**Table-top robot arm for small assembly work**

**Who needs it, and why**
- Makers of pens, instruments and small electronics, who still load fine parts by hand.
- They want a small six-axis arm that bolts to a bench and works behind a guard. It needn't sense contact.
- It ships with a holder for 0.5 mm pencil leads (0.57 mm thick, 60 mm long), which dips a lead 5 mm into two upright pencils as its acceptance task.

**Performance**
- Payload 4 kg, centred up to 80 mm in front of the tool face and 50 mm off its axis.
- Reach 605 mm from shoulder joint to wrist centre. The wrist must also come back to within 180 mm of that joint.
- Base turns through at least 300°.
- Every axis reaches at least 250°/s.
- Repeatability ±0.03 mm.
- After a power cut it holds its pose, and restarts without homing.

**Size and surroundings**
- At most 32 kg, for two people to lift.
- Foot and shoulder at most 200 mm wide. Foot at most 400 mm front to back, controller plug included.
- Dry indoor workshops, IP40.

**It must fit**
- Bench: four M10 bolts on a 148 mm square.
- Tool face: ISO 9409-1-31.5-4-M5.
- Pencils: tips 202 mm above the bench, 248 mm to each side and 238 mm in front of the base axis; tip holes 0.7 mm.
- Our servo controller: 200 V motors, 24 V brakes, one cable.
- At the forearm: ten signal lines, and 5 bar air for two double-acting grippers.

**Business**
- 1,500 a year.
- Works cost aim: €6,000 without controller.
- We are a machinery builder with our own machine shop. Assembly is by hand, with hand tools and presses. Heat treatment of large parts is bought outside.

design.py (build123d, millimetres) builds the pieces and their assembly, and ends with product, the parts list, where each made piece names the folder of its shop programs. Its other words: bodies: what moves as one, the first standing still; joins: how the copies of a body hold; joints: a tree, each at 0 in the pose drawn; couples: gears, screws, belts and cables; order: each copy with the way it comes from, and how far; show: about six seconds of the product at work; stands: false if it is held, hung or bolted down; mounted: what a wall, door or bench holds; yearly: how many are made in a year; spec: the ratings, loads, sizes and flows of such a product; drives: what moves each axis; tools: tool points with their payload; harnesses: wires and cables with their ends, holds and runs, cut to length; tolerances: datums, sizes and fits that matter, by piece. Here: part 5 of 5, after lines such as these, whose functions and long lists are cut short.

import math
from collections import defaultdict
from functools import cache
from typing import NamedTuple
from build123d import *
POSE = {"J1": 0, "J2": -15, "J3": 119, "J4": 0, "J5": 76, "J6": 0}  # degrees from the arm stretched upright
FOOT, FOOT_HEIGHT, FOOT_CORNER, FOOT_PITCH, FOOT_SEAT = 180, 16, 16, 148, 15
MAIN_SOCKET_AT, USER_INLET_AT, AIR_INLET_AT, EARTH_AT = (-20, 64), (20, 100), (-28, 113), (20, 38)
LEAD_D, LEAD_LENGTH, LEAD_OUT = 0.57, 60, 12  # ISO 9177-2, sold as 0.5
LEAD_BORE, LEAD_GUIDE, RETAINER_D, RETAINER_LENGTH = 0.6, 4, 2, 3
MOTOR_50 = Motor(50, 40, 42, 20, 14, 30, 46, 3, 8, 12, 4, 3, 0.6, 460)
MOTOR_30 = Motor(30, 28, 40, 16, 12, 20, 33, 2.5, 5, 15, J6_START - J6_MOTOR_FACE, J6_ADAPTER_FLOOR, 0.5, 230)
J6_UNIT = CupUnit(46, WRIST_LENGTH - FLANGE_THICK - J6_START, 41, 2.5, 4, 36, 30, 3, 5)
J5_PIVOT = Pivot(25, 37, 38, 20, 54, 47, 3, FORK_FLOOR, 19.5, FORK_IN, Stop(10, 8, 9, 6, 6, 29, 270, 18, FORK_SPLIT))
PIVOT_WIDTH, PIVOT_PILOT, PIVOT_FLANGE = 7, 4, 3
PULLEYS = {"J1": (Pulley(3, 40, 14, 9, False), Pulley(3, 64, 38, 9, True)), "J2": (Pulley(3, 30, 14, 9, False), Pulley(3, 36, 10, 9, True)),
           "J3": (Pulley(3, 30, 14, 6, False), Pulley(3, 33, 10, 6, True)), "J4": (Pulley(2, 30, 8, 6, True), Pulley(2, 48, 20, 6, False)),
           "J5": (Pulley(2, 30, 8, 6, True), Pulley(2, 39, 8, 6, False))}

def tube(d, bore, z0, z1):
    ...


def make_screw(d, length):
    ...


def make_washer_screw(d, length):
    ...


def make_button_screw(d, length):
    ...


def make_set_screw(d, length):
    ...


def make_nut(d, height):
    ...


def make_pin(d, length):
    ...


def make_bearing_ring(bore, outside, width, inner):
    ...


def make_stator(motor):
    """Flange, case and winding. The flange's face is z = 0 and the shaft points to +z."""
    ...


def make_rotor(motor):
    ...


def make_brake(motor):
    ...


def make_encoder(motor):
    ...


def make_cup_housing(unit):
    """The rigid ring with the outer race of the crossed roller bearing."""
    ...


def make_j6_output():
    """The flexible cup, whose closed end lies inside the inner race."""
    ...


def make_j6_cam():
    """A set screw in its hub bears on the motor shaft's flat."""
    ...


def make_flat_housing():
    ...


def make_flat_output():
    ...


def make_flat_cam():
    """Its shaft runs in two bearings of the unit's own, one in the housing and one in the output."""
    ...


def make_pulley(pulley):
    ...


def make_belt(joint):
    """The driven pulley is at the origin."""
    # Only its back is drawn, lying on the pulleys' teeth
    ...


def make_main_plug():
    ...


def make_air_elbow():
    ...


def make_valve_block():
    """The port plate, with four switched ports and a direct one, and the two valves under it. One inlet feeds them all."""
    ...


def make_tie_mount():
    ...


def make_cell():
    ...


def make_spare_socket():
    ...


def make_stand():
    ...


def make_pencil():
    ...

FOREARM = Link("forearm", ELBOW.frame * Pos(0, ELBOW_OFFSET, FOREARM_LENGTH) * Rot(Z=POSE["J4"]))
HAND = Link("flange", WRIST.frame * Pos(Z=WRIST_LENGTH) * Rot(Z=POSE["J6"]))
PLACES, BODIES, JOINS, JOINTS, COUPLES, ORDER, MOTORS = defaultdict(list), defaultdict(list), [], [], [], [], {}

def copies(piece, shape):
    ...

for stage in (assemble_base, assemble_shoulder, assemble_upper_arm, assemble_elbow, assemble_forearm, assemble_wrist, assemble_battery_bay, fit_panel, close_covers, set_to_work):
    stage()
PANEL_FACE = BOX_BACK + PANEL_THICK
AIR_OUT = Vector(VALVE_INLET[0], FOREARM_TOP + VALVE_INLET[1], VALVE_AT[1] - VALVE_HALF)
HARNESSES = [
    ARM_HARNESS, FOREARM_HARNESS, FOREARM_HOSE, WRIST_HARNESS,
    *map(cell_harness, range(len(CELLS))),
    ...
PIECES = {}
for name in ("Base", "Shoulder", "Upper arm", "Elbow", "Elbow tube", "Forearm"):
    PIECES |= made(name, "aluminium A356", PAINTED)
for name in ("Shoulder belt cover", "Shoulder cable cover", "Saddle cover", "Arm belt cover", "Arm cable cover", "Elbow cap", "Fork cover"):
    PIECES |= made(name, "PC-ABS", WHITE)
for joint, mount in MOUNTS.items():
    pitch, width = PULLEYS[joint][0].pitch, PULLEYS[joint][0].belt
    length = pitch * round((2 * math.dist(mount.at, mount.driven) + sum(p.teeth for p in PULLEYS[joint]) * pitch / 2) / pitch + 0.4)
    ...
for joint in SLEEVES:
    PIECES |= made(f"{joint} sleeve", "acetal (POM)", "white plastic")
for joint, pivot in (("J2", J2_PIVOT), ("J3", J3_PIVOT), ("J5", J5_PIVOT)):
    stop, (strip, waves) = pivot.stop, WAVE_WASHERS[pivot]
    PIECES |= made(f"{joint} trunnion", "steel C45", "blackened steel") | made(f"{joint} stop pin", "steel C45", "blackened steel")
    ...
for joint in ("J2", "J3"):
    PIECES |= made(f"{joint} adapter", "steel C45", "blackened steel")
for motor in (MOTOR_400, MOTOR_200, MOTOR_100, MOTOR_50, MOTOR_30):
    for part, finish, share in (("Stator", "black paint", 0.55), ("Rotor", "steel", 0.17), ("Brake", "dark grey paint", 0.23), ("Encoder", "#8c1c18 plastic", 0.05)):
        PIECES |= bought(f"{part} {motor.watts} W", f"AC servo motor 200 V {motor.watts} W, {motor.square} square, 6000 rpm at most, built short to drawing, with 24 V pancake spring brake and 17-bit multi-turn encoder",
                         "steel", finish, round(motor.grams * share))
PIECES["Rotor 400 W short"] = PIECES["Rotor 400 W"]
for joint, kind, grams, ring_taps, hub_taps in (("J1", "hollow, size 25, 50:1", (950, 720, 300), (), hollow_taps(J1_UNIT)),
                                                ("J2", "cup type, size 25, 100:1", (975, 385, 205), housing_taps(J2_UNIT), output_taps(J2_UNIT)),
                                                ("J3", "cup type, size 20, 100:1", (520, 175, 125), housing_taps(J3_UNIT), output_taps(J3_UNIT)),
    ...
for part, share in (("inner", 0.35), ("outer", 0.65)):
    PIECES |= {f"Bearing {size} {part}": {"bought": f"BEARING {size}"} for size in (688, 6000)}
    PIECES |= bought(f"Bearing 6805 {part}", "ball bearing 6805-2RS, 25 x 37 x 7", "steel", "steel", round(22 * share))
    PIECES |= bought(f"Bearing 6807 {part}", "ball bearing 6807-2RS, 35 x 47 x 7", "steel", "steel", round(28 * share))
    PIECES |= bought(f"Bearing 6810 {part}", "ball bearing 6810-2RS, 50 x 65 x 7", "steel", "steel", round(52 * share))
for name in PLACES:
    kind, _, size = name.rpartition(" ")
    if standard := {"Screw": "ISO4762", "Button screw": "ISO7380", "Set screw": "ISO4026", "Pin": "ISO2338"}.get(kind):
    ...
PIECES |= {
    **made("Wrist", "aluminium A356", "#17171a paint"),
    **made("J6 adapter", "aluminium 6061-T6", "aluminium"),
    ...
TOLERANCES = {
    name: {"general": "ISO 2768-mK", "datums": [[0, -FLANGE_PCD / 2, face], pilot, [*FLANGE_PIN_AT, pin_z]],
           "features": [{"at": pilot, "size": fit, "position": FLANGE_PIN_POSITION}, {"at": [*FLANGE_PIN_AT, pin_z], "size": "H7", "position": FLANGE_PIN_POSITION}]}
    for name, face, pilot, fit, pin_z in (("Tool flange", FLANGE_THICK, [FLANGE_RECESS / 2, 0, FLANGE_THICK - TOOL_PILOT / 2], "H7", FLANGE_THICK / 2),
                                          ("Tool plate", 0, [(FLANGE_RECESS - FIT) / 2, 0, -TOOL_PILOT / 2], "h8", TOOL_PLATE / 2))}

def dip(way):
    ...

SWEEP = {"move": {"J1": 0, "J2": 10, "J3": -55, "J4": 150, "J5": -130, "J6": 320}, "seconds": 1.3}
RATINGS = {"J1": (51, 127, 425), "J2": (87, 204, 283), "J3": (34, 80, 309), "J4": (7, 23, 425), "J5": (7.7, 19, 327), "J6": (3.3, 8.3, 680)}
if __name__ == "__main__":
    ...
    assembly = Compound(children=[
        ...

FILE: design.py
        *copies("Air elbow", make_air_elbow()),  # Air elbow
        *copies("Valve block", make_valve_block()),  # Valve block
        *copies("J5 reducer ring", make_flat_housing()),  # J5 reducer ring
        *copies("J5 reducer output", make_flat_output()),  # J5 reducer output
        *copies("J5 wave generator", make_flat_cam()),  # J5 wave generator
        *copies("Pulley 39-2GT", make_pulley(PULLEYS["J5"][1])),  # Pulley 39-2GT
        *copies("Bearing 6805 outer", make_bearing_ring(*J5_PIVOT[:2], PIVOT_WIDTH, inner=False)),  # Bearing 6805 outer
        *copies("Bearing 6805 inner", make_bearing_ring(*J5_PIVOT[:2], PIVOT_WIDTH, inner=True)),  # Bearing 6805 inner
        *copies("Stator 50 W", make_stator(MOTOR_50)),  # Stator 50 W
        *copies("Rotor 50 W", make_rotor(MOTOR_50)),  # Rotor 50 W
        *copies("Brake 50 W", make_brake(MOTOR_50)),  # Brake 50 W
        *copies("Encoder 50 W", make_encoder(MOTOR_50)),  # Encoder 50 W
        *copies("J5 belt", make_belt("J5")),  # J5 belt
        *copies("Stator 30 W", make_stator(MOTOR_30)),  # Stator 30 W
        *copies("Rotor 30 W", make_rotor(MOTOR_30)),  # Rotor 30 W
        *copies("Brake 30 W", make_brake(MOTOR_30)),  # Brake 30 W
        *copies("Encoder 30 W", make_encoder(MOTOR_30)),  # Encoder 30 W
        *copies("J6 reducer ring", make_cup_housing(J6_UNIT)),  # J6 reducer ring
        *copies("J6 reducer output", make_j6_output()),  # J6 reducer output
        *copies("J6 wave generator", make_j6_cam()),  # J6 wave generator
        *copies("Tie mount", make_tie_mount()),  # Tie mount
        *copies("Spare socket", make_spare_socket()),  # Spare socket
        *copies("Cell", make_cell()),  # Cell
        *copies("Holder nut", make_nut(6, 5.2)),  # Holder nut
        *copies("Lead", tube(LEAD_D, 0, 0, LEAD_LENGTH)),  # Lead
        *copies("Lead retainer", tube(RETAINER_D + 0.1, LEAD_D - 0.07, 0, RETAINER_LENGTH)),  # Lead retainer
        *copies("Main plug", make_main_plug()),  # Main plug
        *copies("Stand", make_stand()),  # Stand
        *copies("Pencil", make_pencil()),  # Pencil
        *copies("Button screw M3x5", make_button_screw(3, 5)),  # Button screw M3x5
        *copies("Button screw M3x6", make_button_screw(3, 6)),  # Button screw M3x6
        *copies("Button screw M3x8", make_button_screw(3, 8)),  # Button screw M3x8
        *copies("Button screw M4x10", make_button_screw(4, 10)),  # Button screw M4x10
        *copies("Button screw M4x16", make_button_screw(4, 16)),  # Button screw M4x16
        *copies("Button screw M4x8", make_button_screw(4, 8)),  # Button screw M4x8
        *copies("Button screw M5x12", make_button_screw(5, 12)),  # Button screw M5x12
        *copies("Pin 3x10", make_pin(3, 10)),  # Pin 3x10
        *copies("Pin 4x14", make_pin(4, 14)),  # Pin 4x14
        *copies("Pin 5x8", make_pin(5, 8)),  # Pin 5x8
        *copies("Pin 5x10", make_pin(5, 10)),  # Pin 5x10
        *copies("Screw M2.5x10", make_screw(2.5, 10)),  # Screw M2.5x10
        *copies("Screw M2.5x6", make_screw(2.5, 6)),  # Screw M2.5x6
        *copies("Screw M3x10", make_screw(3, 10)),  # Screw M3x10
        *copies("Screw M3x12", make_screw(3, 12)),  # Screw M3x12
        *copies("Screw M3x20", make_screw(3, 20)),  # Screw M3x20
        *copies("Screw M3x50", make_screw(3, 50)),  # Screw M3x50
        *copies("Screw M3x8", make_screw(3, 8)),  # Screw M3x8
        *copies("Screw M4x8", make_screw(4, 8)),  # Screw M4x8
        *copies("Screw M4x10", make_screw(4, 10)),  # Screw M4x10
        *copies("Screw M4x12", make_screw(4, 12)),  # Screw M4x12
        *copies("Screw M4x16", make_screw(4, 16)),  # Screw M4x16
        *copies("Screw M4x25", make_screw(4, 25)),  # Screw M4x25
        *copies("Screw M4x30", make_screw(4, 30)),  # Screw M4x30
        *copies("Screw M5x12", make_screw(5, 12)),  # Screw M5x12
        *copies("Screw M8x20", make_screw(8, 20)),  # Screw M8x20
        *copies("Washer screw M5x16", make_washer_screw(5, 16)),  # Washer screw M5x16
        *copies("Set screw M3x4", make_set_screw(3, 4)),  # Set screw M3x4
    ])

product = {
    "name": "Six-axis table-top robot arm",
    "yearly": 1500,
    "pieces": PIECES,
    "bodies": BODIES,
    "joins": JOINS,
    "joints": JOINTS,
    "couples": COUPLES,
    "drives": [{"joint": joint, "by": MOTORS[joint][0][:2], "rated": rated, "peak": peak, "speed": speed, "brake": True} for joint, (rated, peak, speed) in RATINGS.items()],
    "tools": [{"on": "Tool flange-1", "at": HAND.point(0, 0, 0), "payload_kg": 4}],
    "harnesses": HARNESSES,
    "order": ORDER,
    "tolerances": TOLERANCES,
    "show": [*dip(-1), SWEEP, *dip(1), {"move": dict.fromkeys(POSE, 0), "seconds": 1}],
    "stands": False,
    "mounted": ["Base-1", "Stand-1", "Stand-2"],
    "spec": {"grams": 28000, "ip": 40,
             "flows": [{"of": "air", "bar": 5, "in": [AIR_INLET_AT[0], PANEL_FACE + 13, AIR_INLET_AT[1]], "out": FOREARM.point(*AIR_OUT + (0, 0, 2)), "bore": 1.8}],
             "mates": [["Tool flange-1", "PCD 31.5"], ["Base-1", f"holes {FOOT_PITCH}"]]},
}
